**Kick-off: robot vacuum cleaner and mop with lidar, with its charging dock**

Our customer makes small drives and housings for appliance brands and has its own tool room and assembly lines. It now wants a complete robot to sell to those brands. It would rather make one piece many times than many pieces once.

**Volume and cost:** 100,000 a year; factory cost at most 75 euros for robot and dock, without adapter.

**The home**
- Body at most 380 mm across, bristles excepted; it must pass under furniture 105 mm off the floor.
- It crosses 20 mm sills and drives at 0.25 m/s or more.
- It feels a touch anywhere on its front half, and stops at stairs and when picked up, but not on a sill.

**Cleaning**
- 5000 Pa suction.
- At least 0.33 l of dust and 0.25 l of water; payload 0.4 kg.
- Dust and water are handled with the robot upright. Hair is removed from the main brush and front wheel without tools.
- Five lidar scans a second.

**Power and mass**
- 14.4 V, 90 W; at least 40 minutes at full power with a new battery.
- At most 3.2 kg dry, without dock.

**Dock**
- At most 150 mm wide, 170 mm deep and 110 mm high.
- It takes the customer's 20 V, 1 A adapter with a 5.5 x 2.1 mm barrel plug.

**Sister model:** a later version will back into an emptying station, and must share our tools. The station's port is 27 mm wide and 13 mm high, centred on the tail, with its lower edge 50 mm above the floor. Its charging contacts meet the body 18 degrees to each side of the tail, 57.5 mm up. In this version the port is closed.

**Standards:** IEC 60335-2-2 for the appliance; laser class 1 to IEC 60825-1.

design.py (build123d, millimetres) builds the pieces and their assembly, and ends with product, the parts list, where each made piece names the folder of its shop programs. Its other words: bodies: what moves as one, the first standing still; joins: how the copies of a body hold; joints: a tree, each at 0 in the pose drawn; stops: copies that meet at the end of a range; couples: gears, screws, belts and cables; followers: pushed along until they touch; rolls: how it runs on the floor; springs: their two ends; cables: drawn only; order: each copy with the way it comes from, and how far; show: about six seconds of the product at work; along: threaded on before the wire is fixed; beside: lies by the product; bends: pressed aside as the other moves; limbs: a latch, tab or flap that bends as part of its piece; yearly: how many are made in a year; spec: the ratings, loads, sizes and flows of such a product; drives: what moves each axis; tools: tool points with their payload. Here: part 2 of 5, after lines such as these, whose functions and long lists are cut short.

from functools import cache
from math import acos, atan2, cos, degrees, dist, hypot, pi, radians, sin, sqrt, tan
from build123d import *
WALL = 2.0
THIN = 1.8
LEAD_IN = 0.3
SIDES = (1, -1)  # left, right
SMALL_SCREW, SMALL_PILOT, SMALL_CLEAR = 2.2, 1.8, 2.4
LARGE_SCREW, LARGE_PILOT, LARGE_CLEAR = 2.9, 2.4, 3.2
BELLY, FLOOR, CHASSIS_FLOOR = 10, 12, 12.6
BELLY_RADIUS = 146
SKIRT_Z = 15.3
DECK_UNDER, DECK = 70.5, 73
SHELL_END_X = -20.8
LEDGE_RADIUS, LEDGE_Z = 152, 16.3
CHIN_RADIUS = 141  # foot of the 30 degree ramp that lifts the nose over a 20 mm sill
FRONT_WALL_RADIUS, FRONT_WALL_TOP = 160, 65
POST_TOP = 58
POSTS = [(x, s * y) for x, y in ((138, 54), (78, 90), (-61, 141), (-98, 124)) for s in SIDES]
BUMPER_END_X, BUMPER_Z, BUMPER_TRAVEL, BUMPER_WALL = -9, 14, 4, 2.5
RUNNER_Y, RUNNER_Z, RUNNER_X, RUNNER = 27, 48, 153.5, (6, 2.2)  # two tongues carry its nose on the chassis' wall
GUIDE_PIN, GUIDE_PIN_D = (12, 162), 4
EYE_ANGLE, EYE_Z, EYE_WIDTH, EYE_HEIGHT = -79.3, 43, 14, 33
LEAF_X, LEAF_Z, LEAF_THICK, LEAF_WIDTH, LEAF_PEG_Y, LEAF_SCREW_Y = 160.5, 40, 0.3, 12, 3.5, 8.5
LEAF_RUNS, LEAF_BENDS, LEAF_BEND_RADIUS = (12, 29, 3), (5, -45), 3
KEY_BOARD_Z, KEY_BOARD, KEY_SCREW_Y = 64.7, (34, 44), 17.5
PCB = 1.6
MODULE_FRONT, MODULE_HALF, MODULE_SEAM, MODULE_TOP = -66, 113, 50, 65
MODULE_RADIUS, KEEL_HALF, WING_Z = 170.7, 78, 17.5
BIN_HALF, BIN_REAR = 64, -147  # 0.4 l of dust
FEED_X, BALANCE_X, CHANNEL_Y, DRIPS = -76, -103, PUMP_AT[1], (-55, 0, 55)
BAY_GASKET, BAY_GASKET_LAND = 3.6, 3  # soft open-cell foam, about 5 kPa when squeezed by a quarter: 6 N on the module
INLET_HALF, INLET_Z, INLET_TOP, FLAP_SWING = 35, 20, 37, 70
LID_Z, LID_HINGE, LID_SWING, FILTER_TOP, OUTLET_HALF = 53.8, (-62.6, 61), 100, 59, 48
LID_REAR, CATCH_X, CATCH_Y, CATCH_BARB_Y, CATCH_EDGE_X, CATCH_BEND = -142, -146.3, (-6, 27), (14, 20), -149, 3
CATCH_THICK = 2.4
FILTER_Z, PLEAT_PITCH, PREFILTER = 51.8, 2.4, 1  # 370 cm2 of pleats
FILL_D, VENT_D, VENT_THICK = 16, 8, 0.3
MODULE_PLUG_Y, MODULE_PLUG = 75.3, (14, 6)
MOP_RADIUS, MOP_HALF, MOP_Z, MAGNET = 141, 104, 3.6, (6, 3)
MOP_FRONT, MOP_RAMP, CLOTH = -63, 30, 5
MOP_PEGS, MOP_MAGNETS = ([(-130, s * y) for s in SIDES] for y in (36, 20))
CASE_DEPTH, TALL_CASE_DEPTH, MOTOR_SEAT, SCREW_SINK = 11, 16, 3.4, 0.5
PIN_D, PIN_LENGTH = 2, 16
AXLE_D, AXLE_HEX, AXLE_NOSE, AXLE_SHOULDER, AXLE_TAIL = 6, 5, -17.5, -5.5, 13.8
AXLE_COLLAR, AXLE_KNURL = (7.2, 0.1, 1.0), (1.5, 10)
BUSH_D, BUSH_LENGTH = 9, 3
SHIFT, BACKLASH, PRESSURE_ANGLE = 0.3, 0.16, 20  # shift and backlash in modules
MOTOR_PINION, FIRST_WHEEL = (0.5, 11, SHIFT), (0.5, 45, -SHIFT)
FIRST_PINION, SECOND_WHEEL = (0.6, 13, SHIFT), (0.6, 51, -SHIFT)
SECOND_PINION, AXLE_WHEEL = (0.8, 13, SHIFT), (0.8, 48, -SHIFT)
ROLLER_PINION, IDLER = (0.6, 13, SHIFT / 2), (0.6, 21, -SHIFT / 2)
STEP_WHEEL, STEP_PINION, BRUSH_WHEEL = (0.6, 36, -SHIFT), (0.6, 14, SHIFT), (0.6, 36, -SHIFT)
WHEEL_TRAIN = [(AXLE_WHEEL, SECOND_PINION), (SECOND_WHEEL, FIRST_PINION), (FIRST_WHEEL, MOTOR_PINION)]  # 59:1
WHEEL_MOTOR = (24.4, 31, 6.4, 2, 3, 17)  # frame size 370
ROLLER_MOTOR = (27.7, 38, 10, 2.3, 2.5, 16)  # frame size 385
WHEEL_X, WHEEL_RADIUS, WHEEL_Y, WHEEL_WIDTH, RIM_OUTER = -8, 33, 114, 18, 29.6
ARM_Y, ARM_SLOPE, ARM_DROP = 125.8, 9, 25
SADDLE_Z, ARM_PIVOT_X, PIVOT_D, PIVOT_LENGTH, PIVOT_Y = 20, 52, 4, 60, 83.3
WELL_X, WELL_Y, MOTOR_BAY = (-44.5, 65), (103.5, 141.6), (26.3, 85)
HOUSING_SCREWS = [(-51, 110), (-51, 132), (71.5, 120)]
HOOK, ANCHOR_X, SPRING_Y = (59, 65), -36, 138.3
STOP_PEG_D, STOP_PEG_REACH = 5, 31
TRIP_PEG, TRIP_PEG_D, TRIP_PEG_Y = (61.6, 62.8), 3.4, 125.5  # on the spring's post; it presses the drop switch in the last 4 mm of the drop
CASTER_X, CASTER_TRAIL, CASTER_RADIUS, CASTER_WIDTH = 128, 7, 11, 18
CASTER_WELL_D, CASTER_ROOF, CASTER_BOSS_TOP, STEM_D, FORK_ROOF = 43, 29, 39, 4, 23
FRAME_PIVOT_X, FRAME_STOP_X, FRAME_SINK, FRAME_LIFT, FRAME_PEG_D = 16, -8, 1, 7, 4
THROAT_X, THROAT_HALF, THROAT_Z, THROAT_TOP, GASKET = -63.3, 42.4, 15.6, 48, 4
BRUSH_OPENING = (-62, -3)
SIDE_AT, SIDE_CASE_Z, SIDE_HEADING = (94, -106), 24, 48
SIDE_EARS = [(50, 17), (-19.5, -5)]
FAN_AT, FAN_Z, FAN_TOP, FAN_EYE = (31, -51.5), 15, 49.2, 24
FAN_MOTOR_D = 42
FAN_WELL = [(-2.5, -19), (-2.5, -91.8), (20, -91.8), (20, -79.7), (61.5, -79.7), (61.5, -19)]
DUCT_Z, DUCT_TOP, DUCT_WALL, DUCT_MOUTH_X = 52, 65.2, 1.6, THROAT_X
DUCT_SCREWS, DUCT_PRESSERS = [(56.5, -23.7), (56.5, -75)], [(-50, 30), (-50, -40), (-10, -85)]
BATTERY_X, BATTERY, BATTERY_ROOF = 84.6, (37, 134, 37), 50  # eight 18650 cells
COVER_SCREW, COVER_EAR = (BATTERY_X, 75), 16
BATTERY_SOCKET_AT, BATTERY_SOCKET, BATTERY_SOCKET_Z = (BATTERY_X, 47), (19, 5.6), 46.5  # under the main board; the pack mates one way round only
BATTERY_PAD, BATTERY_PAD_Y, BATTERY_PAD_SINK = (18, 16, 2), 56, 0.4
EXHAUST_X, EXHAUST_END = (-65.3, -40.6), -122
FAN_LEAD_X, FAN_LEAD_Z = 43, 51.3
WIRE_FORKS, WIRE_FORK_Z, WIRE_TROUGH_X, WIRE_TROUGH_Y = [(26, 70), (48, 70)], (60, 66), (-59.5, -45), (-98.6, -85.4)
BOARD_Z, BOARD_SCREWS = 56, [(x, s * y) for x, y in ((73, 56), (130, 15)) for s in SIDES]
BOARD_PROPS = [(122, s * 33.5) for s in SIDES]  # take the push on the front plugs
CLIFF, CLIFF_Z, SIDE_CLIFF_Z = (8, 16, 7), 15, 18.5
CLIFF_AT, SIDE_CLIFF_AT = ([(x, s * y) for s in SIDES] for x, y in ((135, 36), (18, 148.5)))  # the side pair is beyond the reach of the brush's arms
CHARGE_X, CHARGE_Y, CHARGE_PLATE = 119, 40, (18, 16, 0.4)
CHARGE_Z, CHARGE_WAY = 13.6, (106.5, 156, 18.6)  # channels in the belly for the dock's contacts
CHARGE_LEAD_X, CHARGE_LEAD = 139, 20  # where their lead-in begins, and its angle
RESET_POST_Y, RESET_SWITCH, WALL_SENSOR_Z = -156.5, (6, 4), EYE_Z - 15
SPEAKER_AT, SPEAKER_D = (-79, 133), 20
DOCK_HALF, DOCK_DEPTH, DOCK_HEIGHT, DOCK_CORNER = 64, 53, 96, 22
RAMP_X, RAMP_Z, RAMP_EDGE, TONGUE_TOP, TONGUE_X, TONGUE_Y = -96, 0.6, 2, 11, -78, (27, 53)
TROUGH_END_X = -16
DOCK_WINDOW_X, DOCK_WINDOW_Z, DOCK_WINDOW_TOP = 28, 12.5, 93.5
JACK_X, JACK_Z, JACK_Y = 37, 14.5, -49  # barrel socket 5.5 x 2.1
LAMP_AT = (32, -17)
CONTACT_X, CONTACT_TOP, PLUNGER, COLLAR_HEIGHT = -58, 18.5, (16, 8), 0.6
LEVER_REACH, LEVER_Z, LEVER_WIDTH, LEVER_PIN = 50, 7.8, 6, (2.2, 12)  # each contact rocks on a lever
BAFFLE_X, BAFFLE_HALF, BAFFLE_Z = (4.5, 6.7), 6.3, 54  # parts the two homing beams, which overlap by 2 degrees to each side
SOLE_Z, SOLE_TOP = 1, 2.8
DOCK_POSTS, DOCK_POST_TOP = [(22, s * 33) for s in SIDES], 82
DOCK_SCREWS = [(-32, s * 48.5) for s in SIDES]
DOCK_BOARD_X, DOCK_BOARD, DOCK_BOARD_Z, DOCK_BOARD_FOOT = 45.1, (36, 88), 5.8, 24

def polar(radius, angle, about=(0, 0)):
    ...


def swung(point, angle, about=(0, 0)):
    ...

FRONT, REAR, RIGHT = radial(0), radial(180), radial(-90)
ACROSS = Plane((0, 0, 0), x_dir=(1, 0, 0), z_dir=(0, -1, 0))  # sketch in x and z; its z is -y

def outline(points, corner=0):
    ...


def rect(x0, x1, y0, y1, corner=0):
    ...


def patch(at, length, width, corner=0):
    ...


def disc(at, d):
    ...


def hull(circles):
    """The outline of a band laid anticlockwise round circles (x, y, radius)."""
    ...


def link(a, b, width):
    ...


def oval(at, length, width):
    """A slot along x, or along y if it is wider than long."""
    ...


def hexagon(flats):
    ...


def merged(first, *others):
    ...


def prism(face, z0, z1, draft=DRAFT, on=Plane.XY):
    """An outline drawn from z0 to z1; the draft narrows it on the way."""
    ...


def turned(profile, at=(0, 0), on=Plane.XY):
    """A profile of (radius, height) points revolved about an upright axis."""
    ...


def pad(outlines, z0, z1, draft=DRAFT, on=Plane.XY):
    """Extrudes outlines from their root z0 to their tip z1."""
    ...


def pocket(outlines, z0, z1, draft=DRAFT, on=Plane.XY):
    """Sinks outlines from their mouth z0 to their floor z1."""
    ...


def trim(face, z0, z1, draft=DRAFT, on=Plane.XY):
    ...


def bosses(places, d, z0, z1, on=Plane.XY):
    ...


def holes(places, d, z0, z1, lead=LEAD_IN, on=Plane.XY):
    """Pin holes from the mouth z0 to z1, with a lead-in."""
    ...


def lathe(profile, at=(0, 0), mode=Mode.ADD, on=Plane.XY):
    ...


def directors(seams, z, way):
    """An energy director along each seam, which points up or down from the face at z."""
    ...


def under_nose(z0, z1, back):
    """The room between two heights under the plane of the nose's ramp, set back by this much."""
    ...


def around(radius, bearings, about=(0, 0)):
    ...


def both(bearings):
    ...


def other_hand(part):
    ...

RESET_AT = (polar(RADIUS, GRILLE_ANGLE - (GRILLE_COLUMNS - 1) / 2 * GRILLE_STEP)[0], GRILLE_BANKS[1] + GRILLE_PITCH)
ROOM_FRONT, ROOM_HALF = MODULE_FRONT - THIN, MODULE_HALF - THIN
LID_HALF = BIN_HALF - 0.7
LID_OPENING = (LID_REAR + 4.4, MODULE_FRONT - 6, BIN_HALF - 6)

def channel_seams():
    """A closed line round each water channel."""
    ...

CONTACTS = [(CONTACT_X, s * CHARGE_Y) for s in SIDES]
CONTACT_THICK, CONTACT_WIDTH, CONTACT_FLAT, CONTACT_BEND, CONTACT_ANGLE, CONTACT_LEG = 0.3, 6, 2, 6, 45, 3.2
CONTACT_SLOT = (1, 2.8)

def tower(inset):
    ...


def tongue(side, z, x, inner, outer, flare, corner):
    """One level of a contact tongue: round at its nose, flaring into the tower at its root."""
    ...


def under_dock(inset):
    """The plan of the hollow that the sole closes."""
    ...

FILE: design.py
def make_dock_body():
    inner, outer = TONGUE_Y
    edge = DOCK_HALF - 0.2
    with BuildPart() as body:
        pad(tower(0), RAMP_Z, DOCK_HEIGHT)
        fillet(body.faces().sort_by(Axis.Z)[-1].edges(), 1)
        pad(rect(RAMP_X, DOCK_DEPTH - 5, 0.1 - DOCK_HALF, DOCK_HALF - 0.1, 20.5), RAMP_Z, RAMP_EDGE)
        for side in SIDES:
            loft([tongue(side, RAMP_EDGE, RAMP_X + 0.2, inner - 5, edge - 0.1, edge, 20.4), tongue(side, TONGUE_TOP, TONGUE_X, inner, outer, edge - 0.6, 12.7)], ruled=True)
        bridge = rect(TROUGH_END_X - 14, 5, -inner - 8, inner + 8) - rect(-60, TROUGH_END_X, -inner - 0.2, inner + 0.2, 12)
        pad(bridge, TONGUE_TOP, RAMP_EDGE, 0)
        add(prism(rect(-60, TROUGH_END_X + 0.5, -inner - 0.7, inner + 0.7, 12), TONGUE_TOP, RAMP_EDGE, 0)
            - prism(rect(-70, TROUGH_END_X, -inner - 0.2, inner + 0.2, 12), TONGUE_TOP, RAMP_EDGE, 30) & prism(rect(-30, 0, -40, 40), 0, 20, 0))
        pad([patch(p, PLUNGER[0] + 5, PLUNGER[1] + 4.6, 2) for p in CONTACTS], TONGUE_TOP, TONGUE_TOP + COLLAR_HEIGHT)
        # hollowed from below
        pocket(tower(WALL), RAMP_Z, DOCK_HEIGHT - WALL)
        pocket(under_dock(0), RAMP_Z, SOLE_TOP)
        pocket([rect(RAMP_X + 14, 25, s * 26.5, s * 57.5, 14) for s in SIDES], SOLE_TOP, 5, 15)
        pocket([rect(TONGUE_X - 1, 25, s * 27.5, s * 55, 12) for s in SIDES], 5, TONGUE_TOP - WALL, 28)
        under_trough = prism(rect(-70, TROUGH_END_X + 2.2, -inner - 2.4, inner + 2.4, 14.2), TONGUE_TOP, 0, 30)
        add(prism(rect(TROUGH_END_X - 10, 25, -40, 40), RAMP_Z, TONGUE_TOP - WALL, 3) - under_trough, mode=Mode.SUBTRACT)
        pocket([patch(p, PLUNGER[0] + 1.4, PLUNGER[1] + 0.6, 1) for p in CONTACTS], TONGUE_TOP - WALL, TONGUE_TOP + COLLAR_HEIGHT)
        for places, root, z, d, pilot in ((DOCK_POSTS, DOCK_HEIGHT - WALL, DOCK_POST_TOP, 6.4, LARGE_PILOT), (DOCK_SCREWS, TONGUE_TOP - WALL, 5, 5, SMALL_PILOT)):
            bosses(places, d, root, z)
            holes(places, pilot, z, min(root + 1.4, z + 8.3))
        pad([patch((DOCK_BOARD_X + dx, 0), 1.4, 24) for dx in (-PCB - 0.8, 0.8)], DOCK_HEIGHT - WALL, DOCK_HEIGHT - 7)
        pad(merged(rect(*BAFFLE_X, -BAFFLE_HALF, BAFFLE_HALF), rect(BAFFLE_X[1] - 1, DOCK_BOARD_X - PCB - 1, -1, 1)), DOCK_HEIGHT - WALL, BAFFLE_Z)
        # window, cable opening and lamp
        pocket(rect(-80, 80, DOCK_WINDOW_Z, DOCK_WINDOW_TOP), 5, -5, 0, REAR)
        add([prism(rect(-1, DOCK_WINDOW_X, DOCK_WINDOW_Z, DOCK_WINDOW_TOP), s * 42, s * 70, 0, ACROSS) for s in SIDES], mode=Mode.SUBTRACT)
        pocket(oval((JACK_X + 0.8, JACK_Z), 12.6, 19), 70, 52, 0, RIGHT)
        holes([LAMP_AT], 3.1, DOCK_HEIGHT - WALL, DOCK_HEIGHT)
    return body.part


def make_dock_window():
    with BuildPart() as window:
        pad(tower(0), RAMP_Z, DOCK_HEIGHT)
        pocket(tower(WALL), RAMP_Z, DOCK_HEIGHT)
        trim(rect(-5, DOCK_WINDOW_X - 0.05, -80, 80), DOCK_WINDOW_Z + 0.03, DOCK_WINDOW_TOP - 0.03)
    return window.part


def arch(depth):
    """The line over the contact's back, this far below its face."""
    centre = CONTACT_TOP - CONTACT_THICK - CONTACT_BEND
    half = []
    for s in (-1, 1):
        arc = [polar(CONTACT_BEND + CONTACT_THICK - depth, 90 - s * CONTACT_ANGLE * f, (s * CONTACT_FLAT / 2, centre)) for f in (0, 0.5, 1)]
        half.append([Edge.make_three_point_arc(*arc), Edge.make_line(arc[2], polar(CONTACT_LEG, 90 - s * (90 + CONTACT_ANGLE), arc[2]))])
    return [*half[0], *half[1], Edge.make_line(half[0][0] @ 0, half[1][0] @ 0)], half[0][1] @ 1, half[1][1] @ 1


def make_dock_contact():
    (face, a, b), (back, c, d) = arch(0), arch(CONTACT_THICK)
    with BuildPart() as contact:
        pad(Face(Wire([*face, *back, Edge.make_line(a, c), Edge.make_line(b, d)])), -CONTACT_WIDTH / 2, CONTACT_WIDTH / 2, 0, ACROSS)
        pocket(oval((0, 0), *CONTACT_SLOT), 1, -1, 0, Plane((face[1] @ 0.5).rotate(Axis.X, 90), x_dir=(1, 0, 1), z_dir=(-1, 0, 1)))
    return contact.part


def make_dock_plunger():
    back, a, b = arch(CONTACT_THICK)
    flange, (length, width) = TONGUE_TOP - WALL, PLUNGER
    sides = [a, a + (-1.5, -1.5), (a.X - 1.5, 0), (b.X + 1.5, 0), b + (1.5, -1.5), b]
    with BuildPart() as plunger:
        pad(patch((0, 0), length, width, 1), flange, CONTACT_TOP)
        trim(Face(Wire([*back, *(Edge.make_line(p, q) for p, q in zip(sides, sides[1:]))])), -width, width, 0, ACROSS)
        pad(merged(patch((0, 0), length, width + 3, 1), rect(0, LEVER_REACH, -LEVER_WIDTH / 2, LEVER_WIDTH / 2)), LEVER_Z, flange)
        pad(rect(length / 2 + 2, LEVER_REACH, -0.6, 0.6), LEVER_Z, LEVER_Z - 1)
        pad(disc((LEVER_REACH, LEVER_Z), LEVER_PIN[0]), -LEVER_PIN[1] / 2, LEVER_PIN[1] / 2, 0, ACROSS)
        pocket(patch((0, 0), length - 3, width - 2.6, 1), LEVER_Z, 12.5)
        pocket(disc((0, 0), 5), 12.5, CONTACT_TOP - 2.2)
        holes([(4.6, 0)], 1.6, 12.5, CONTACT_TOP, 0)
    return plunger.part


def make_dock_sole():
    """Closes the dock from below and carries its board and springs."""
    with BuildPart() as sole:
        pad(under_dock(0.25), SOLE_Z, SOLE_TOP, 0)
        bosses(DOCK_POSTS, 12, SOLE_TOP, DOCK_POST_TOP)
        pocket([disc(p, 8.2) for p in DOCK_POSTS], SOLE_Z, DOCK_POST_TOP - WALL)
        holes(DOCK_POSTS, LARGE_CLEAR, DOCK_POST_TOP, 0, 0)
        bosses(DOCK_SCREWS, 8, SOLE_TOP, 5)
        pocket([disc(p, 5) for p in DOCK_SCREWS], SOLE_Z, 3.4)
        holes(DOCK_SCREWS, SMALL_CLEAR, 5, 0, 0)
        bosses(CONTACTS, CONTACT_SPRING[1] - 2 * CONTACT_SPRING[0] + 0.09, SOLE_TOP, 6.5)
        # cradles of the levers' pins, which the body's roof closes
        cradles, pin = [(x + LEVER_REACH, y + s * (LEVER_WIDTH / 2 + 1.2)) for x, y in CONTACTS for s in SIDES], LEVER_PIN[0] + 0.2
        pad([patch(p, 6, 2) for p in cradles], SOLE_TOP, TONGUE_TOP - WALL - 0.1)
        add([prism(link((x, LEVER_Z + 0.05), (x, TONGUE_TOP), pin), -y - 2, -y + 2, 0, ACROSS) for x, y in cradles], mode=Mode.SUBTRACT)
        middle, top = DOCK_BOARD_X - PCB / 2, DOCK_BOARD_Z + 2.8
        pad([patch((middle, y), 5, 4.4) for y in (JACK_Y + 0.5, 0, -JACK_Y - 0.5)], SOLE_TOP, top)
        pocket(patch((middle, 0), PCB + 0.2, 0.5 - 2 * JACK_Y), top, DOCK_BOARD_Z)
    return sole.part


DOCK_BOARD_HALF = [(-JACK_Y, 0), (-JACK_Y, DOCK_BOARD_FOOT), (DOCK_BOARD[0] / 2, DOCK_BOARD_FOOT), (DOCK_BOARD[0] / 2, DOCK_BOARD[1])]
DOCK_BOARD_OUTLINE = DOCK_BOARD_HALF + [(-x, y) for x, y in DOCK_BOARD_HALF[::-1]]


def make_dock_board():
    with BuildPart() as board:
        pad(outline(DOCK_BOARD_OUTLINE, 1), 0, PCB, 0)
    return board.part


# ---------------------------------------------------------------- the rest of the rear module

LID_HEEL = swung((MODULE_FRONT + 1.2, MODULE_SEAM + 1), LID_SWING, LID_HINGE)  # meets the tank when the lid stands open
LID_LUG = (LID_HALF - 7, LID_HALF - 0.3)
BARB_TOP = MODULE_TOP - THIN - 0.1
BARB = [(CATCH_X + 0.5, LID_Z), (CATCH_X - 0.05, LID_Z), (CATCH_X - 0.15, BARB_TOP - 3.3), (CATCH_EDGE_X + 0.5, BARB_TOP - 3), (CATCH_EDGE_X - 0.7, BARB_TOP - 0.8),
        (CATCH_EDGE_X - 0.7, BARB_TOP), (CATCH_X + 0.5, BARB_TOP)]


def lid_room(inset):
    return rect(LID_REAR + THIN + inset, ROOM_FRONT - inset, THIN + inset - LID_HALF, LID_HALF - THIN - inset, 2.2 - inset)


def make_filter_lid():
    hinge_x, hinge_z = LID_HINGE
    with BuildPart() as lid:
        pad(rect(LID_REAR, MODULE_FRONT, -LID_HALF, LID_HALF, 2.5), LID_Z, MODULE_TOP)
        pad(merged(rect(CATCH_X, CATCH_X + CATCH_THICK, CATCH_Y[0] - 1, CATCH_Y[1]), rect(CATCH_X, LID_REAR + 0.5, CATCH_Y[0] - CATCH_THICK, CATCH_Y[0])), LID_Z, MODULE_TOP)  # the catch's finger
        pad(outline(BARB), -CATCH_BARB_Y[0], -CATCH_BARB_Y[1], 0, ACROSS)
        pocket(lid_room(0), LID_Z, MODULE_TOP - THIN)
        pad([rect(LID_REAR + 1.4, MODULE_FRONT - 14, y - 0.6, y + 0.6) for y in both((20, 54))], MODULE_TOP - THIN, FILTER_TOP)
        pocket(rect(-OUTLET_HALF, OUTLET_HALF, FILTER_TOP, MODULE_TOP - THIN - 0.1), MODULE_FRONT + 1, MODULE_FRONT - 2.5, 0, FRONT)
        lug = merged(disc(LID_HINGE, 6), rect(MODULE_FRONT - 1, hinge_x, hinge_z - 3, hinge_z + 3))
        for side in SIDES:
            pad(lug, side * LID_LUG[0], side * LID_LUG[1], 0, ACROSS)
        pad(hull([(*LID_HINGE, 3), (*LID_HEEL, 1.2)]), -LID_LUG[0], -LID_LUG[1], 0, ACROSS)
        holes([LID_HINGE], PIN_D - 0.025, -BIN_HALF, BIN_HALF, 0, ACROSS)
        pocket(oval((LID_REAR + 7, 0), 7, 26), MODULE_TOP, MODULE_TOP - 0.7, 0)
    return lid.part


def make_lid_gasket():
    with BuildPart() as gasket:
        pad(rect(LID_REAR - 0.6, MODULE_FRONT - 0.2, -LID_HALF, LID_HALF, 2.5), 0, 3, 0)
        pocket(rect(*LID_OPENING[:2], -LID_OPENING[2], LID_OPENING[2], 3), 3, 0, 0)
    return gasket.part


def filter_face(inset):
    return rect(LID_OPENING[0] + 1.5 + inset, LID_OPENING[1] - 1.5 - inset, 1 + inset - LID_OPENING[2], LID_OPENING[2] - 1 - inset, 3)


def make_hepa_filter():
    with BuildPart() as cartridge:
        pad(lid_room(1.2), LID_Z, FILTER_TOP, 0)
        pad(filter_face(0), LID_Z, FILTER_Z, 0)
        pocket([rect(LID_OPENING[0] + 2.3, LID_OPENING[1] - 2.3, k * PLEAT_PITCH - 0.9, k * PLEAT_PITCH + 0.9) for k in range(-22, 23)], FILTER_TOP, FILTER_Z + 0.8, 5)
    return cartridge.part


def make_filter_edge():
    """The cartridge's foam edge, which seals it and holds it in the lid."""
    with BuildPart() as foam:
        pad(lid_room(-0.5), LID_Z, FILTER_TOP, 0)
        pocket(lid_room(1.2), FILTER_TOP, LID_Z, 0)
    return foam.part


def make_prefilter():
    with BuildPart() as foam:
        pad(filter_face(0.2), 0, PREFILTER, 0)
    return foam.part


def make_inlet_flap():
    with BuildPart() as flap:
        pad(patch((0, 0), 2 * INLET_HALF + 6, INLET_TOP - INLET_Z + 10, 2), 0, 0.5, 0)
    return flap.part


def make_fill_plug():
    r = FILL_D / 2
    with BuildPart() as plug:
        lathe([(0, -5.4), (r - 0.3, -5.4), (r + 0.38, -4), (r + 0.38, -1.5), (r + 2.4, -1.5), (r + 2.4, 0), (r - 1.6, 0), (r - 1.8, -3.8), (0, -3.8)])
        pad(patch((0, 0), FILL_D - 2.6, 1.6), -3.8, 0)
    return plug.part


def make_vent():
    with BuildPart() as membrane:
        pad(disc((0, 0), VENT_D), 0, VENT_THICK, 0)
    return membrane.part


def make_channel_cover():
    with BuildPart() as cover:
        pad(rect(BALANCE_X - 19, FEED_X + 5, -CHANNEL_Y - 4, CHANNEL_Y + 4, 4), BELLY, BELLY - 1.4, 0)
        pad([link((FEED_X, DRIPS[0] + 8), (FEED_X, -8), 2.7), link((BALANCE_X, -50), (BALANCE_X, 50), 2.7)], BELLY, BELLY + 0.6)
        holes([(FEED_X, y) for y in DRIPS], 1, BELLY, 0, 0)
        directors(channel_seams(), BELLY, 1)
    return cover.part


MOP_TOP = BELLY - 1.4
MOP_FOOT_X = MOP_FRONT - (MOP_TOP - 0.8 - MOP_Z) / tan(radians(MOP_RAMP))


def mop_outline(inset, front=MOP_FRONT):
    return disc((0, 0), 2 * (MOP_RADIUS - inset)) & rect(-200, front - inset, inset - MOP_HALF, MOP_HALF - inset, 6 - inset)


def under_mop(lift):
    """The room under the ramp of its leading edge."""
    foot = (MOP_FOOT_X, MOP_Z + lift)
    return prism(outline([polar(-5, MOP_RAMP, foot), polar(12, MOP_RAMP, foot), (MOP_FRONT + 5, 0)]), -110, 110, 0, ACROSS)


def make_mop_plate():
    top = MOP_TOP
    with BuildPart() as plate:
        pad(mop_outline(0), top, MOP_Z)
        add(prism(mop_outline(1.6), top, MOP_Z + THIN) - under_mop(2), mode=Mode.SUBTRACT)
        add(under_mop(0), mode=Mode.SUBTRACT)
        pad([rect(-140, MOP_FOOT_X - 1, y - 0.7, y + 0.7) & mop_outline(1) for y in both((28, 66))], MOP_Z + THIN, top)
        bosses(MOP_PEGS, 7.6, MOP_Z + THIN, BELLY)
        for peg in MOP_PEGS:
            lathe([(0, BELLY), (1.9, BELLY), (1.85, FLOOR + 3), (1.5, FLOOR + 3.5), (0, FLOOR + 3.5)], peg)
        pocket([disc(p, 4.4) for p in MOP_PEGS], MOP_Z, BELLY - 1.6)
        bosses(MOP_MAGNETS, MAGNET[0] + 3, MOP_Z + THIN, BELLY)
        holes(MOP_MAGNETS, MAGNET[0] + 0.1, BELLY, BELLY - MAGNET[1])
        pocket([disc(p, MAGNET[0]) for p in MOP_MAGNETS], MOP_Z, MOP_Z + THIN)
        holes([(FEED_X, y) for y in DRIPS], 4, MOP_Z + THIN, 0, 0)
    return plate.part


def make_mop_cloth():
    """Its soft pile is 1.4 thicker than the room under its plate, and takes up the scatter of the ride height."""
    with BuildPart() as cloth:
        pad(mop_outline(-0.5, MOP_FOOT_X - 0.5), 0, CLOTH, 0)
    return cloth.part


# ---------------------------------------------------------------- chassis

WELL_RIM, BAY_WALL_X = WELL_Y[0] - THIN, MODULE_FRONT + 2.7
BAY = (BATTERY[0] + 1, BATTERY[1] + 3.3)
COVER_SCREWS_AT = [(COVER_SCREW[0], s * COVER_SCREW[1]) for s in SIDES]
COVER_TOP_Z, COVER_BOSS_TOP = 14.6, 23.5
SIDE_SCREWS = [swung((SIDE_AT[0] + x, SIDE_AT[1] + y), SIDE_HEADING, SIDE_AT) for x, y in SIDE_EARS]
SIDE_EAR_Z = SIDE_CASE_Z + TALL_CASE_DEPTH
COVER_EARS = [(x, y - s * (COVER_EAR / 2 - 4.5)) for (x, y), s in zip(COVER_SCREWS_AT, SIDES)]
RIB, RIB_TOP = 1.8, 21
FLOOR_RIBS = [*[((x, -19.5), (x, 76)) for x in (26, 48)], *[((2, y), (64.5, y)) for y in (0, 32, 64)], *[((104.5, s * 60), (143, s * 68)) for s in SIDES], ((98, 69.5), (98, 124))]


def handed(points, side):
    return [(x, side * y) for x, y in points]


def underside(rise):
    """All that lies above the chassis' underside, lifted by this much: a ramp at the front, a shallow cone behind."""
    front = turned([(0, BELLY + rise), (CHIN_RADIUS - 0.4 * rise, BELLY + rise), (LEDGE_RADIUS - 0.4 * rise, LEDGE_Z + rise), (175, LEDGE_Z + rise), (175, 80), (0, 80)])
    rear = turned([(0, BELLY + rise), (BELLY_RADIUS - 0.4 * rise, BELLY + rise), (175, SKIRT_Z + 1.2 + rise), (175, 80), (0, 80)])
    front -= under_nose(LEDGE_Z + rise - 0.1, LEDGE_Z + rise + 6, 2.15 * rise - 0.5)
    seam = -16 - rise
    return (front & prism(rect(seam - 1, 180, -180, 180), 0, 90, 0)) + (rear & prism(rect(-180, seam, -180, 180), 80, 0))


def well_plan(side, grow):
    (x0, x1), (y0, y1), (bay_x, bay_y) = WELL_X, WELL_Y, MOTOR_BAY
    points = [(x0 - grow, y0 - grow), (bay_x - grow, y0 - grow), (bay_x - grow, bay_y - grow), (x1 + grow, bay_y - grow), (x1 + grow, y1 + grow), (x0 - grow, y1 + grow)]
    return outline(handed(points, side), 3 + grow)


def fan_well(inset):
    (x0, y0), (_, y1), (x1, _), (_, y2), (x2, _), _ = FAN_WELL
    return outline([(x0 + inset, y0 - inset), (x0 + inset, y1 + inset), (x1 - inset, y1 + inset), (x1 - inset, y2 + inset), (x2 - inset, y2 + inset), (x2 - inset, y0 - inset)], 3.4 - inset)


def cover_plan(grow):
    ears = link(*COVER_EARS, COVER_EAR + 2 * grow)
    return merged(patch((BATTERY_X, 0), BAY[0] - 0.5 + 2 * grow, BAY[1] - 0.5 + 2 * grow, 2), ears)

def make_chassis():
    bay_front, caster = MODULE_FRONT + 0.3, (CASTER_X, 0)
    housing_screws = [p for s in SIDES for p in handed(HOUSING_SCREWS, s)]
    plates = [(CHARGE_X, s * CHARGE_Y) for s in SIDES]
    plan = merged(disc((0, 0), 2 * FRONT_WALL_RADIUS + 0.2), disc((0, 0), 337.4) & rect(-180, SHELL_END_X, -180, 180), disc((0, 0), 335) & rect(-30, 20, -180, 180))
    with BuildPart() as chassis:
        # walls and posts that stand on the floor
        lathe([(FRONT_WALL_RADIUS - 2.6, BELLY), (FRONT_WALL_RADIUS, BELLY), (FRONT_WALL_RADIUS - 0.55, FRONT_WALL_TOP), (FRONT_WALL_RADIUS - 2.05, FRONT_WALL_TOP)])
        trim(rect(-28, 180, -180, 180), BELLY, FRONT_WALL_TOP)
        pocket(rect(140, 180, -46, 46), FRONT_WALL_TOP, BOARD_Z)
        pocket([patch((160, s * RUNNER_Y), 30, RUNNER[0] + 6) for s in SIDES], BOARD_Z, RUNNER_Z)
        pocket(outline(around(150, (-52, -26)) + around(175, (-26, -52))), FRONT_WALL_TOP, SIDE_CASE_Z - 4)
        pocket(outline([swung(p, EYE_ANGLE) for p in ((150, -5.9), (170, -5.9), (170, 5.9), (150, 5.9))]), FRONT_WALL_TOP, WALL_SENSOR_Z)
        pad(rect(LEAF_X - 3, LEAF_X + 1, -12, 12), LEDGE_Z, LEAF_Z + 7)
        pad([rect(LEAF_X - 7.8, LEAF_X - 2, s * LEAF_SCREW_Y - 2.7, s * LEAF_SCREW_Y + 2.7, 1) for s in SIDES], BELLY, LEAF_Z + 3)
        reset_x, reset_z = RESET_AT
        cheeks = [rect(reset_x + s * 2.65, reset_x + s * 4.8, RESET_POST_Y - 3, RESET_POST_Y + 1) for s in SIDES]
        pad(merged(rect(reset_x - 4.8, reset_x + 4.8, RESET_POST_Y, RESET_POST_Y + 2.4), rect(reset_x - 1.2, reset_x + 1.2, RESET_POST_Y + 1, RESET_POST_Y + 9), *cheeks), BELLY, reset_z + 3.5)
        pad(rect(reset_x - 1, reset_x + 1, RESET_POST_Y - 3, RESET_POST_Y + 1.5), BELLY, reset_z - RESET_SWITCH[0] / 2 - 0.05)
        pad([patch(p, 2.4, 14) for p in WIRE_FORKS], BELLY, WIRE_FORK_Z[1])
        pocket([patch(p, 4, 9) for p in WIRE_FORKS], *WIRE_FORK_Z[::-1])
        pad([rect(CHARGE_LEAD_X - 0.5, 160, y - CHARGE_WAY[2] / 2 - 1.5, y + CHARGE_WAY[2] / 2 + 1.5) & disc((0, 0), 2 * FRONT_WALL_RADIUS - 3) for _, y in plates], BELLY, LEDGE_Z + 1.6)
        pad([rect(CHARGE_WAY[0] - THIN, CHARGE_WAY[1], y - CHARGE_WAY[2] / 2 - THIN, y + CHARGE_WAY[2] / 2 + THIN) for _, y in plates], BELLY, CHARGE_Z + WALL)
        pad(rect(-125, BAY_WALL_X, -MODULE_HALF - 2.7, MODULE_HALF + 2.7, 4), BELLY, DUCT_Z)
        pad([rect(bay_front + 1, BRUSH_OPENING[0] - 0.1, y - 0.9, y + 0.9) for y in (-95, -48, 48)], BELLY, DUCT_Z)
        pad([well_plan(s, THIN) for s in SIDES], BELLY, SADDLE_Z, 0.6)
        pad([patch((ARM_PIVOT_X, s * y), 7, 2.2) for s in SIDES for y in (MOTOR_BAY[1] - THIN - 0.6, WELL_Y[1] + THIN + 0.6)], BELLY, SADDLE_Z + 2.5)
        bosses(housing_screws, 6.4, BELLY, SADDLE_Z)
        pad(fan_well(0), BELLY, DUCT_Z)
        pocket(fan_well(2), DUCT_Z, BELLY)
        bosses([FAN_AT], FAN_MOTOR_D + 7.6, BELLY, FAN_Z + 3)
        pocket(disc(FAN_AT, FAN_MOTOR_D + 4), FAN_Z + 3, BELLY)
        pocket(patch((FAN_LEAD_X, FAN_WELL[0][1] - 1), 7.6, 6), DUCT_Z, 2 * FAN_LEAD_Z - DUCT_Z)  # the blower's six cores fill it
        bosses(DUCT_SCREWS, 7.6, BELLY, DUCT_Z)
        bosses(SIDE_SCREWS, 7.6, BELLY, SIDE_EAR_Z)
        pad(patch((BATTERY_X, 0), BAY[0] + 3.6, BAY[1] + 3.6, 3.6), BELLY, BATTERY_ROOF + WALL)
        pad(link(*COVER_EARS, COVER_EAR + 4.2), BELLY, COVER_TOP_Z + THIN)
        bosses(COVER_SCREWS_AT, 6.4, BELLY, COVER_BOSS_TOP)
        bosses([caster], CASTER_WELL_D + 4, BELLY, CASTER_ROOF + WALL)
        bosses([caster], 8.4, CASTER_ROOF, CASTER_BOSS_TOP)
        bosses(BOARD_SCREWS[:2], 5, BATTERY_ROOF, BOARD_Z)
        bosses(BOARD_SCREWS[2:], 7, CASTER_ROOF, BOARD_Z)
        bosses(BOARD_PROPS, 3.8, CHARGE_Z + 1, BOARD_Z)
        bosses(POSTS, 11, BELLY, POST_TOP)
        pad([patch(p, CLIFF[0] + 3, CLIFF[1] + 3, 2) for p in CLIFF_AT], BELLY, CLIFF_Z + 5)
        pad([patch(p, CLIFF[1] + 3, CLIFF[0] + 3, 2) - rect(-50, 50, -WELL_Y[1] - THIN - 0.2, WELL_Y[1] + THIN + 0.2) for p in SIDE_CLIFF_AT], BELLY, SIDE_CLIFF_Z + 5)
        pad([rect(x - CLIFF[1] / 2 - 1, x + CLIFF[1] / 2 + 1, s * (WELL_Y[1] + 1), y) for (x, y), s in zip(SIDE_CLIFF_AT, SIDES)], BELLY, SIDE_CLIFF_Z)
        bosses([SPEAKER_AT], SPEAKER_D + 3.4, BELLY, 23)
        pocket(disc(SPEAKER_AT, SPEAKER_D - 2), 23, BELLY)
        pocket(disc(SPEAKER_AT, SPEAKER_D + 0.15), 23, 20)
        pocket([well_plan(s, 0) for s in SIDES], SADDLE_Z, BELLY)
        pocket(rect(-190, bay_front + 0.4, -MODULE_HALF - 0.75, MODULE_HALF + 0.75, 1.5), DUCT_Z, BELLY)
        pocket(rect(-70, -60, -43, 43), DUCT_Z, 15.5)
        pocket(patch((bay_front, MODULE_PLUG_Y), 8, MODULE_PLUG[0] + 0.25), DUCT_Z, MODULE_SEAM - MODULE_PLUG[1])
        pad([rect(-135 if y < 100 else -122, bay_front + 1, s * y - 0.8, s * y + 0.8) for y in (82, 106) for s in SIDES], BELLY, WING_Z - 0.05)
        pad([link(a, b, RIB) for a, b in FLOOR_RIBS], BELLY, RIB_TOP)
        add(underside(1), mode=Mode.INTERSECT)
        # the floor, and the pins that guide the bumper
        add((underside(0) - underside(WALL)) & prism(plan, 0, 30, 0))
        belly = disc((0, 0), 2 * CHIN_RADIUS + 2) & rect(bay_front + 1.4, 180, -180, 180)
        pad(belly - [disc(FAN_AT, FAN_MOTOR_D + 6), rect(0, 26, 80, WELL_RIM)], BELLY + 1, CHASSIS_FLOOR, 0)
        bosses(handed([GUIDE_PIN], 1) + handed([GUIDE_PIN], -1), GUIDE_PIN_D, LEDGE_Z, BUMPER_Z)
        # openings for the module, the roller, the wheels and the side brush
        pocket(rect(-190, bay_front, -KEEL_HALF - 0.5, KEEL_HALF + 0.5), WING_Z, 0, 0)
        pocket(outline([(BRUSH_OPENING[0], -WELL_RIM + 1), (BRUSH_OPENING[1], -WELL_RIM + 1), (BRUSH_OPENING[1], 77), (12, 77), (12, WELL_RIM - 1), (BRUSH_OPENING[0], WELL_RIM - 1)], 1.5), CHASSIS_FLOOR, 0, 0)
        add([prism(well_plan(s, 0), SADDLE_Z, 0) & prism(rect(-60, 80, s * (WELL_Y[0] + 0.1), s * 150), 0, 30, 0) for s in SIDES], mode=Mode.SUBTRACT)
        holes([SIDE_AT], 14.5, 0, 20, 0)
        for side in SIDES:
            holes([(ARM_PIVOT_X, SADDLE_Z)], PIVOT_D + 0.1, -side * (PIVOT_Y - 0.15), -side * (PIVOT_Y + PIVOT_LENGTH + 0.15), 0, ACROSS)
            pocket([rect(ARM_PIVOT_X - 5, ARM_PIVOT_X + 5, side * y0, side * y1) for y0, y1 in ((MOTOR_BAY[1] - THIN - 0.1, 90), (135, WELL_Y[1] + THIN + 0.1))], SADDLE_Z + 3, SADDLE_Z, 0)
            holes([(FRAME_PIVOT_X, SADDLE_Z)], FRAME_PEG_D + 0.2, -side * 100, -side * 105, 0, ACROSS)
        # hollows from below: battery, caster, posts, contacts and sensor windows
        pocket(patch((BATTERY_X, 0), *BAY, 2), BELLY, BATTERY_ROOF)
        pocket(link(*COVER_EARS, COVER_EAR + 0.5), BELLY, COVER_TOP_Z)
        holes(COVER_SCREWS_AT, LARGE_PILOT, COVER_TOP_Z, COVER_BOSS_TOP)
        pocket(patch(BATTERY_SOCKET_AT, BATTERY_SOCKET[0] + 1, BATTERY_SOCKET[1] + 1), BATTERY_ROOF, BATTERY_ROOF + WALL, 0)
        pocket(disc(caster, CASTER_WELL_D), BELLY, CASTER_ROOF)
        holes([caster], STEM_D + 0.2, CASTER_ROOF, CASTER_BOSS_TOP)
        pocket([disc(p, 7.2) for p in POSTS], BELLY, POST_TOP - WALL)
        holes(POSTS, LARGE_CLEAR, POST_TOP, 50, 0)
        for places, root, top, core in ((DUCT_SCREWS, BELLY, DUCT_Z, 4.4), (SIDE_SCREWS, BELLY, SIDE_EAR_Z, 4.4), (BOARD_SCREWS[2:], CASTER_ROOF, BOARD_Z, 3.8)):
            pocket([disc(p, core) for p in places], root, top - 8)
            holes(places, SMALL_PILOT, top, top - 6.5)
        holes(BOARD_SCREWS[:2], SMALL_PILOT, BOARD_Z, BATTERY_ROOF)
        holes(housing_screws, LARGE_PILOT, SADDLE_Z, BELLY)
        pocket([patch(p, CLIFF[0] + 0.15, CLIFF[1] + 0.15, 1) for p in CLIFF_AT], CLIFF_Z + 5, CLIFF_Z)
        pocket([patch(p, CLIFF[0] - 2, CLIFF[1] - 2, 1) for p in CLIFF_AT], BELLY, CLIFF_Z)
        pocket([rect(x - CLIFF[1] / 2 - 0.08, x + CLIFF[1] / 2 + 0.08, s * (WELL_Y[1] + THIN + 0.1), y + s * (CLIFF[0] / 2 + 0.08)) for (x, y), s in zip(SIDE_CLIFF_AT, SIDES)], SIDE_CLIFF_Z + 5, SIDE_CLIFF_Z)
        pocket([patch(p, CLIFF[1] - 2, CLIFF[0] - 2, 1) for p in SIDE_CLIFF_AT], BELLY, SIDE_CLIFF_Z)
        crest = CHARGE_LEAD_X + (LEDGE_Z - CHARGE_Z) / tan(radians(CHARGE_LEAD))
        way = prism(outline([(100, 0), (100, CHARGE_Z), (CHARGE_LEAD_X, CHARGE_Z), (crest, LEDGE_Z), (160, LEDGE_Z), (160, 0)]), -60, 60, 0, ACROSS)
        add([way & prism(rect(*CHARGE_WAY[:2], y - CHARGE_WAY[2] / 2, y + CHARGE_WAY[2] / 2, 1), BELLY, 20) for _, y in plates], mode=Mode.SUBTRACT)
        pocket([patch(p, CHARGE_PLATE[0] + 0.6, CHARGE_PLATE[1] + 0.6, 1) for p in plates], CHARGE_Z, CHARGE_Z + CHARGE_PLATE[2], 0)
        pocket([patch((x + s * (CHARGE_PLATE[0] / 2 - 0.7), y), 2, 5.6) for x, y in plates for s in SIDES], CHARGE_Z, CHARGE_Z + WALL, 0)
        # the seat of the bumper leaves
        pocket(rect(-14, 14, LEAF_Z - 24, LEAF_Z + 8), LEAF_X + 2, LEAF_X, 0, FRONT)
        bosses([(s * LEAF_PEG_Y, LEAF_Z) for s in SIDES], 2, LEAF_X, LEAF_X + 1.4, FRONT)
        holes([(s * LEAF_SCREW_Y, LEAF_Z) for s in SIDES], SMALL_PILOT, LEAF_X, LEAF_X - 8.2, on=FRONT)
    return chassis.part


def make_battery_cover():
    with BuildPart() as cover:
        pad(cover_plan(0), BELLY, FLOOR, 0)
        pad([link(p, (p[0], p[1] - s * 2), 8.6) for p, s in zip(COVER_SCREWS_AT, SIDES)], FLOOR, COVER_TOP_Z)
        pad([patch((BATTERY_X + dx, 0), 1.2, 2 * BATTERY_PAD_Y - BATTERY_PAD[1] - 4) for dx in (-7, 0, 7)], FLOOR, BATTERY_ROOF - BATTERY[2] - 0.3, 0)
        pocket([patch((BATTERY_X, s * BATTERY_PAD_Y), BATTERY_PAD[0] + 0.6, BATTERY_PAD[1] + 0.6, 2) for s in SIDES], FLOOR, FLOOR - BATTERY_PAD_SINK, 0)
        pocket([disc(p, 6.2) for p in COVER_SCREWS_AT], BELLY, COVER_TOP_Z - 1.8)
        holes(COVER_SCREWS_AT, LARGE_CLEAR, COVER_TOP_Z, BELLY, 0)
    return cover.part


def make_battery_pad():
    """Two press the pack against the roof of its bay, and two hold it endwise."""
    with BuildPart() as foam:
        pad(patch((0, 0), *BATTERY_PAD[:2], 2), 0, BATTERY_PAD[2], 0)
    return foam.part


def strip_section(runs, bends, radius, thick):
    """The section of a bent strip: it starts at the origin along x, and positive bends turn it toward y."""
    point, heading, edges, ends = (0, thick / 2), 0, [], []
    across = lambda p, h, s: polar(thick / 2, h + 90 * s, p)
    ends.append(Edge.make_line(across(point, 0, 1), across(point, 0, -1)))
    for run, bend in zip(runs, [*bends, 0]):
        start, point = point, polar(run, heading, point)
        edges += [Edge.make_line(across(start, heading, s), across(point, heading, s)) for s in SIDES]
        if bend:
            centre = polar(radius + thick / 2, heading + (90 if bend > 0 else -90), point)
            edges += [Edge.make_three_point_arc(*(swung(across(point, heading, s), f * bend, centre) for f in (0, 0.5, 1))) for s in SIDES]
            point, heading = swung(point, bend, centre), heading + bend
    ends.append(Edge.make_line(across(point, heading, 1), across(point, heading, -1)))
    return Face(Wire(edges + ends))


LEAF_HOLES = [((LEAF_PEG_Y - 1, 0), 2.1), ((LEAF_SCREW_Y - 1, 0), SMALL_CLEAR)]


def make_bumper_leaf():
    with BuildPart() as leaf:
        pad(strip_section(LEAF_RUNS, LEAF_BENDS, LEAF_BEND_RADIUS, LEAF_THICK), -LEAF_WIDTH / 2, LEAF_WIDTH / 2, 0, ACROSS)
        pocket([disc(at, d) for at, d in LEAF_HOLES], -1, 1, 0)
    return leaf.part


TAB_WIDTH, TAB_RUN, TAB_RADIUS = 5, 4.5, 0.5


def charge_face():
    """The contact face, relieved beside each tab."""
    length, width, _ = CHARGE_PLATE
    return (patch((0, 0), length, width, 1) - [patch((s * length / 2, 0), 3, TAB_WIDTH + 2) for s in SIDES]).faces()[0]


def make_charge_plate():
    length, _, thick = CHARGE_PLATE
    flat = length - 2 * (TAB_RADIUS + thick)
    with BuildPart() as plate:
        pad(charge_face(), 0, thick, 0)
        pad(strip_section((flat / 2, TAB_RUN), (90,), TAB_RADIUS, thick), -TAB_WIDTH / 2, TAB_WIDTH / 2, 0, ACROSS)
        mirror(about=Plane.YZ)
    return plate.part


DUCT_PARTITION = (-55.2, 22, -67.9, -66.2)


def duct_corners(inset):
    """Round the duct from one side of its exhaust to the other."""
    x, rear, front = DUCT_MOUTH_X + inset, EXHAUST_X[0] + inset, EXHAUST_X[1] - inset
    return [(front, EXHAUST_END), (front, inset - 100), (21 - inset, inset - 100), (21 - inset, inset - 68), (47 - inset, inset - 68), (47 - inset, -37.5 - inset), (-30 - inset, -37.5 - inset),
            (-30 - inset, 53 - inset), (x, 53 - inset), (x, inset - 53), (-56 + inset, inset / 2 - 57), (-56 + inset, -70 - inset / 2), (rear, -75 - inset / 2), (rear, EXHAUST_END)]


def duct_plan(inset):
    return outline(duct_corners(inset))


def duct_seams():
    """The middle lines of the walls to which the lid is welded; the inlet and the exhaust interrupt them."""
    line, y = duct_corners(DUCT_WALL / 2), sum(DUCT_PARTITION[2:]) / 2
    line[0], line[-1] = ((x, EXHAUST_END + 1) for x, _ in (line[0], line[-1]))
    return [line[:9], line[9:], [(DUCT_PARTITION[0], y), (21 - DUCT_WALL / 2, y)]]


def make_duct():
    """One channel leads from the filter to the blower's eye, the other from the blower's well to the grille."""
    floor = DUCT_Z + DUCT_WALL
    with BuildPart() as duct:
        pad(duct_plan(0), DUCT_Z, DUCT_TOP)
        pad(fan_well(0.2), DUCT_Z, floor, 0)
        pocket(duct_plan(DUCT_WALL), DUCT_TOP, floor)
        pad(rect(*DUCT_PARTITION), floor, DUCT_TOP)
        pocket(rect(EXHAUST_X[0] + DUCT_WALL, EXHAUST_X[1] - DUCT_WALL, EXHAUST_END - 3, EXHAUST_END + 7), DUCT_TOP, floor)  # 250 mm2
        pocket(rect(-70, -60, -OUTLET_HALF, OUTLET_HALF), DUCT_TOP, FILTER_TOP - 0.4)
        pocket([disc(FAN_AT, FAN_EYE), rect(0, 17.5, -89.5, -69, 2)], floor, DUCT_Z, 0)
        holes(DUCT_SCREWS, SMALL_CLEAR, floor, DUCT_Z, 0)
    return duct.part


def make_duct_lid():
    with BuildPart() as lid:
        pad(duct_plan(0.1), DUCT_TOP, DUCT_TOP + DUCT_WALL, 0)
        pad([rect(-33, -31.8, -30, 45), rect(-40, 15, -98.2, -97), rect(-25, 40, -40.5, -39.3)], DUCT_TOP, DUCT_TOP - 1.2, 0)
        # a trough for the leads from the right flank
        ribs = [rect(x - 0.6, x + 0.6, -119, -106) for x in WIRE_TROUGH_X] + [rect(x, x + 14, y - 0.6, y + 0.6) for x in (-34, 2) for y in WIRE_TROUGH_Y]
        pad(ribs, DUCT_TOP + DUCT_WALL, DECK_UNDER - 0.4)
        directors(duct_seams(), DUCT_TOP, -1)
    return lid.part


def make_duct_gasket():
    with BuildPart() as gasket:
        pad(rect(-OUTLET_HALF - BAY_GASKET_LAND, OUTLET_HALF + BAY_GASKET_LAND, FILTER_TOP - 0.4 - BAY_GASKET_LAND, MODULE_TOP - THIN + BAY_GASKET_LAND, 1), 0, BAY_GASKET, 0)
        pocket(rect(-OUTLET_HALF, OUTLET_HALF, FILTER_TOP - 0.4, MODULE_TOP - THIN, 1), BAY_GASKET, 0, 0)
    return gasket.part


def make_muffler():
    with BuildPart() as foam:
        pad(patch((0, 0), 44, 26, 2), 0, 3, 0)
    return foam.part


def make_blower_seal():
    with BuildPart() as seal:
        pad(disc((0, 0), FAN_EYE + 12), 0, GASKET, 0)
        holes([(0, 0)], FAN_EYE, GASKET, 0, 0)
    return seal.part


def make_blower_mount():
    r = FAN_MOTOR_D / 2
    with BuildPart() as mount:
        lathe([(r - 4, FLOOR), (r + 1.6, FLOOR), (r + 2.2, FLOOR + 1), (r + 2.2, FAN_Z + 5), (r + 0.4, FAN_Z + 5), (r - 0.25, FAN_Z + 4), (r - 0.25, FAN_Z), (r - 4, FAN_Z)])
    return mount.part


BOARD_OUTLINE = [(66, 62), (106, 62), (106, 46), (149, 46), (149, -46), (106, -46), (106, -62), (66, -62)]


def make_main_board():
    with BuildPart() as board:
        pad(outline(BOARD_OUTLINE, 2), 0, PCB, 0)
        holes(BOARD_SCREWS, SMALL_CLEAR, PCB, 0, 0)
    return board.part


def make_key_board():
    with BuildPart() as board:
        pad(patch((0, 0), *KEY_BOARD, 2), 0, PCB, 0)
        holes([(0, s * KEY_SCREW_Y) for s in SIDES], SMALL_CLEAR, PCB, 0, 0)
    return board.part


# ---------------------------------------------------------------- gears and their greased cases

GEAR_BORE, GEAR_LEVELS = PIN_D + 0.1, (0.5, 1.5, 5, 10.5)  # hub, wheel, pinion, end
PINION_SPAN = (1.2, 5.2)
ROLLER_GEAR_Z = 5.8


def teeth(toothing):
    """Involute teeth, the first of them centred on x."""
    module, count, shift = toothing
    pitch, angle = module * count / 2, radians(PRESSURE_ANGLE)
    base, tip, root = pitch * cos(angle), pitch + module * (1 + shift), pitch - module * (1.25 - shift)
    involute = lambda a: tan(a) - a
    half = lambda r: degrees((pi / 2 + 2 * shift * tan(angle) - BACKLASH / 2) / count + involute(angle) - involute(acos(min(base / r, 1))))
    low = base if base > root + 0.1 * module else root
    edges = []
    for k in range(count):
        at = lambda r, s, k=k: polar(r, 360 * k / count + s * half(r))
        for s in SIDES:
            edges.append(Edge.make_three_point_arc(at(low, s), at((low + tip) / 2, s), at(tip, s)))
            edges += [Edge.make_line(at(root, s), at(low, s))] if low > root else []
        edges += [Edge.make_line(at(tip, -1), at(tip, 1)), Edge.make_line(at(root, 1), at(root, -1, k + 1))]
    face = Face(Wire(edges))
    return face if face.normal_at().Z > 0 else -face


def stations(train):
    """How far each shaft of a train lies from the output."""
    return [sum(w[0] * (w[1] + p[1]) / 2 for w, p in train[:k]) for k in range(len(train) + 1)]


def phases(train, heading, start=0):
    """How each shaft is turned so that its teeth stand in the gaps of the next."""
    turns = [start]
    for wheel, pinion in train:
        turns.append((heading + 180 - (180 - (heading - turns[-1]) * wheel[1]) / pinion[1]) % (360 / pinion[1]))
    return turns


def shafts(train, heading):
    return [polar(reach, heading) for reach in stations(train)]


def compound_gear(wheel, pinion):
    hub, low, high, end = GEAR_LEVELS
    with BuildPart() as gear:
        pad(teeth(wheel), low, high, 0)
        pad(teeth(pinion), high, end, 0)
        bosses([(0, 0)], 4.4, low, hub)
        lathe([(3.4, low), (wheel[0] * (wheel[1] / 2 - 4.5), low), (wheel[0] * (wheel[1] / 2 - 4.5) - 0.3, low + 1.4), (3.7, low + 1.4)], mode=Mode.SUBTRACT)
        holes([(0, 0)], GEAR_BORE, hub, end)
    return gear.part


def make_first_gear():
    return compound_gear(FIRST_WHEEL, FIRST_PINION)


def make_second_gear():
    return compound_gear(SECOND_WHEEL, SECOND_PINION)


def make_step_gear():
    return compound_gear(STEP_WHEEL, STEP_PINION)


def make_idler():
    hub, low, high, end = GEAR_LEVELS
    with BuildPart() as gear:
        pad(teeth(IDLER), low, high, 0)
        bosses([(0, 0)], 4.4, low, hub)
        bosses([(0, 0)], 5, high, end)
        holes([(0, 0)], GEAR_BORE, hub, end)
    return gear.part


def pinion_for(toothing, motor):
    with BuildPart() as gear:
        pad(teeth(toothing), *PINION_SPAN, 0)
        holes([(0, 0)], motor[3] - 0.05, *PINION_SPAN, 0.2)
    return gear.part


def make_motor_pinion():
    return pinion_for(MOTOR_PINION, WHEEL_MOTOR)


def make_roller_pinion():
    return pinion_for(ROLLER_PINION, ROLLER_MOTOR)


def output_gear(toothing, hub):
    rim = toothing[0] * (toothing[1] / 2 - 4.5)
    with BuildPart() as gear:
        pad(teeth(toothing), 0, 4, 0)
        lathe([(5.2, 4), (rim, 4), (rim - 0.3, 2.2), (5.5, 2.2)], mode=Mode.SUBTRACT)
        if hub:
            bosses([(0, 0)], 10.2, 4, hub)
        holes([(0, 0)], AXLE_D - 0.08, 0, 10)
    return gear.part


def make_wheel_gear():
    return output_gear(AXLE_WHEEL, 9)


def make_brush_gear():
    return output_gear(BRUSH_WHEEL, 0)


AXLE_PROFILE = [(0, AXLE_SHOULDER), (AXLE_D / 2 - 0.02, AXLE_SHOULDER), (AXLE_D / 2 - 0.02, AXLE_COLLAR[1]), (AXLE_COLLAR[0] / 2, AXLE_COLLAR[1]), (AXLE_COLLAR[0] / 2, AXLE_COLLAR[2]),
                (AXLE_D / 2 - 0.02, AXLE_COLLAR[2]), (AXLE_D / 2 - 0.02, AXLE_TAIL - LEAD_IN), (AXLE_D / 2 - 0.02 - LEAD_IN, AXLE_TAIL), (0, AXLE_TAIL)]
AXLE_TAP, AXLE_TAP_DEPTH, AXLE_DRILL, AXLE_DRILL_DEPTH = 2.5, 5.5, 2.05, 7


def make_axle():
    """The output shaft of all four gear cases: knurled for its gear, with a hexagon for wheel or brush."""
    with BuildPart() as axle:
        lathe(AXLE_PROFILE)
        pad(hexagon(AXLE_HEX), AXLE_SHOULDER, AXLE_NOSE, 0)
        lathe([(0, AXLE_NOSE), (AXLE_TAP / 2, AXLE_NOSE), (AXLE_TAP / 2, AXLE_NOSE + AXLE_TAP_DEPTH), (AXLE_DRILL / 2, AXLE_NOSE + AXLE_TAP_DEPTH),
               (AXLE_DRILL / 2, AXLE_NOSE + AXLE_DRILL_DEPTH), (0, AXLE_NOSE + AXLE_DRILL_DEPTH + 0.6)], mode=Mode.SUBTRACT)
    return axle.part


def case_tub(circles, depth, pins, screws):
    """Floor, wall, the output's bush seat and the bosses of gear pins and lid screws."""
    pad(hull(circles), depth, -THIN)
    pocket(hull([(x, y, r - 1.6) for x, y, r in circles]), depth, 0)
    bosses([(0, 0)], 12.6, -THIN, AXLE_SHOULDER + 0.5)
    holes([(0, 0)], BUSH_D - 0.04, 0, -BUSH_LENGTH)
    holes([(0, 0)], AXLE_D + 0.6, 0, AXLE_SHOULDER, 0)
    bosses(pins, 5, -THIN, -MOTOR_SEAT)
    bosses(pins, 4, 0, 0.3)
    bosses(screws, 5.6, 0, depth)
    holes(screws, SMALL_PILOT + 0.1, depth, depth - 8)


def motor_screws(motor, at, heading):
    return around(motor[5] / 2, (heading + 90, heading - 90), at)


def motor_seat(motor, at, heading, inside, way):
    bosses([at], motor[0] + 0.6, inside + way * THIN, inside + way * MOTOR_SEAT)
    holes([at], motor[2] + 0.1, inside + way * MOTOR_SEAT, inside)
    holes(motor_screws(motor, at, heading), motor[4] + 0.2, inside + way * MOTOR_SEAT, inside, 0)
    holes(motor_screws(motor, at, heading), 2 * motor[4] + 0.2, inside, inside + way * SCREW_SINK, 0)


def case_lid(circles, pins, screws):
    pad(hull(circles), CASE_DEPTH, CASE_DEPTH + THIN, 0)
    bosses([(0, 0)], 12.4, CASE_DEPTH + THIN, CASE_DEPTH + BUSH_LENGTH + 1.2)
    holes([(0, 0)], BUSH_D - 0.04, CASE_DEPTH, CASE_DEPTH + BUSH_LENGTH)
    bosses(pins, 5, CASE_DEPTH + THIN, CASE_DEPTH + 3.8)
    holes(pins, PIN_D + 0.05, CASE_DEPTH, CASE_DEPTH + 2.7)
    holes(screws, SMALL_CLEAR, CASE_DEPTH, CASE_DEPTH + THIN, 0)


PIN_SEAT, PIN_FOOT = PIN_D - 0.02, -2.4

HOOK_THROAT, HOOK_HALF, ANCHOR_D = 0.5, 1.5, 5


def spring_hook():
    """A finger that passes under the spring's end loop, rises through it and leans back over it, seen from the side."""
    x, z = HOOK
    throat = around(HOOK_THROAT, (-90, -120, -150, -180), (x - 0.35, z))
    return [(x + 4.6, z - HOOK_THROAT), *throat, (x - 0.85, z + 0.4), (x, z + 2.4), (x - 3.4, z + 2.4), (x - 3.4, z - 2.3), (x + 0.6, z - 5)]


# Wheel arm, drawn for the right side about its axle
on_arm = lambda x, z: (x - WHEEL_X, z - WHEEL_RADIUS)
ARM_SHAFTS, ARM_PIVOT = shafts(WHEEL_TRAIN, ARM_SLOPE), on_arm(ARM_PIVOT_X, SADDLE_Z)
ARM_SCREWS, ARM_BELLY = [(36, -17.5), (36.5, 20.5), (-23.6, 0)], 22.6
ARM_CIRCLES = [(0, 0, ARM_BELLY), (*ARM_SCREWS[0], 3.2), (*ARM_PIVOT, 4.6), (*ARM_SHAFTS[3], 14), (*ARM_SCREWS[1], 3.2), (0, 0, ARM_BELLY), (*ARM_SCREWS[2], 3.2)]
STOP_PEG = swung((ARM_PIVOT_X - sqrt(STOP_PEG_REACH**2 - STOP_PEG_D**2 / 4), SADDLE_Z + STOP_PEG_D / 2), -ARM_DROP, (ARM_PIVOT_X, SADDLE_Z))


@cache
def make_right_arm():
    with BuildPart() as arm:
        case_tub(ARM_CIRCLES, CASE_DEPTH, ARM_SHAFTS[1:3], ARM_SCREWS)
        motor_seat(WHEEL_MOTOR, ARM_SHAFTS[3], ARM_SLOPE, 0, -1)
        holes(ARM_SHAFTS[1:3], PIN_SEAT, 0.3, PIN_FOOT)
        bosses([ARM_PIVOT], 8.4, 0, CASE_DEPTH)
        bosses([ARM_PIVOT], 8.4, -THIN, -12)
        holes([ARM_PIVOT], PIVOT_D - 0.04, CASE_DEPTH, 3)
        pocket(disc(ARM_PIVOT, PIVOT_D + 0.4), -12, 3)
    return arm.part


def make_left_arm():
    return other_hand(make_right_arm())


@cache
def make_right_arm_lid():
    x, z = HOOK
    post = [(53, 55), (53, 50), (61, 47), (x + 4.6, z - 5), *spring_hook()]
    with BuildPart() as lid:
        case_lid(ARM_CIRCLES, ARM_SHAFTS[1:3], ARM_SCREWS)
        pad(outline([on_arm(*p) for p in post]), CASE_DEPTH, CASE_DEPTH + 2 * HOOK_HALF, 0)
        bosses([on_arm(*TRIP_PEG)], TRIP_PEG_D, CASE_DEPTH, TRIP_PEG_Y - ARM_Y)
        pad(disc(on_arm(*STOP_PEG), STOP_PEG_D), CASE_DEPTH + THIN, WELL_Y[1] + THIN - ARM_Y)
        pocket(disc(on_arm(*STOP_PEG), 1.8), WELL_Y[1] + THIN - ARM_Y, CASE_DEPTH + THIN)
        holes([ARM_PIVOT], PIVOT_D + 0.1, CASE_DEPTH, CASE_DEPTH + THIN)
    return lid.part


def make_left_arm_lid():
    return other_hand(make_right_arm_lid())


SWITCH_LEAD_X = 26
FRAME_STOP = swung((FRAME_STOP_X, SADDLE_Z + FRAME_PEG_D / 2), -FRAME_SINK, (FRAME_PIVOT_X, SADDLE_Z))
HOUSING_NOTCHES = [(STOP_PEG[0] - 7.4, STOP_PEG[0] + 3, WELL_Y[1] - 1, STOP_PEG[1] + STOP_PEG_D / 2),
                   (FRAME_STOP_X - 2.6, FRAME_STOP_X + 3.2, WELL_Y[0] - 3, swung(FRAME_STOP, -FRAME_LIFT, (FRAME_PIVOT_X, SADDLE_Z))[1] + FRAME_PEG_D / 2)]
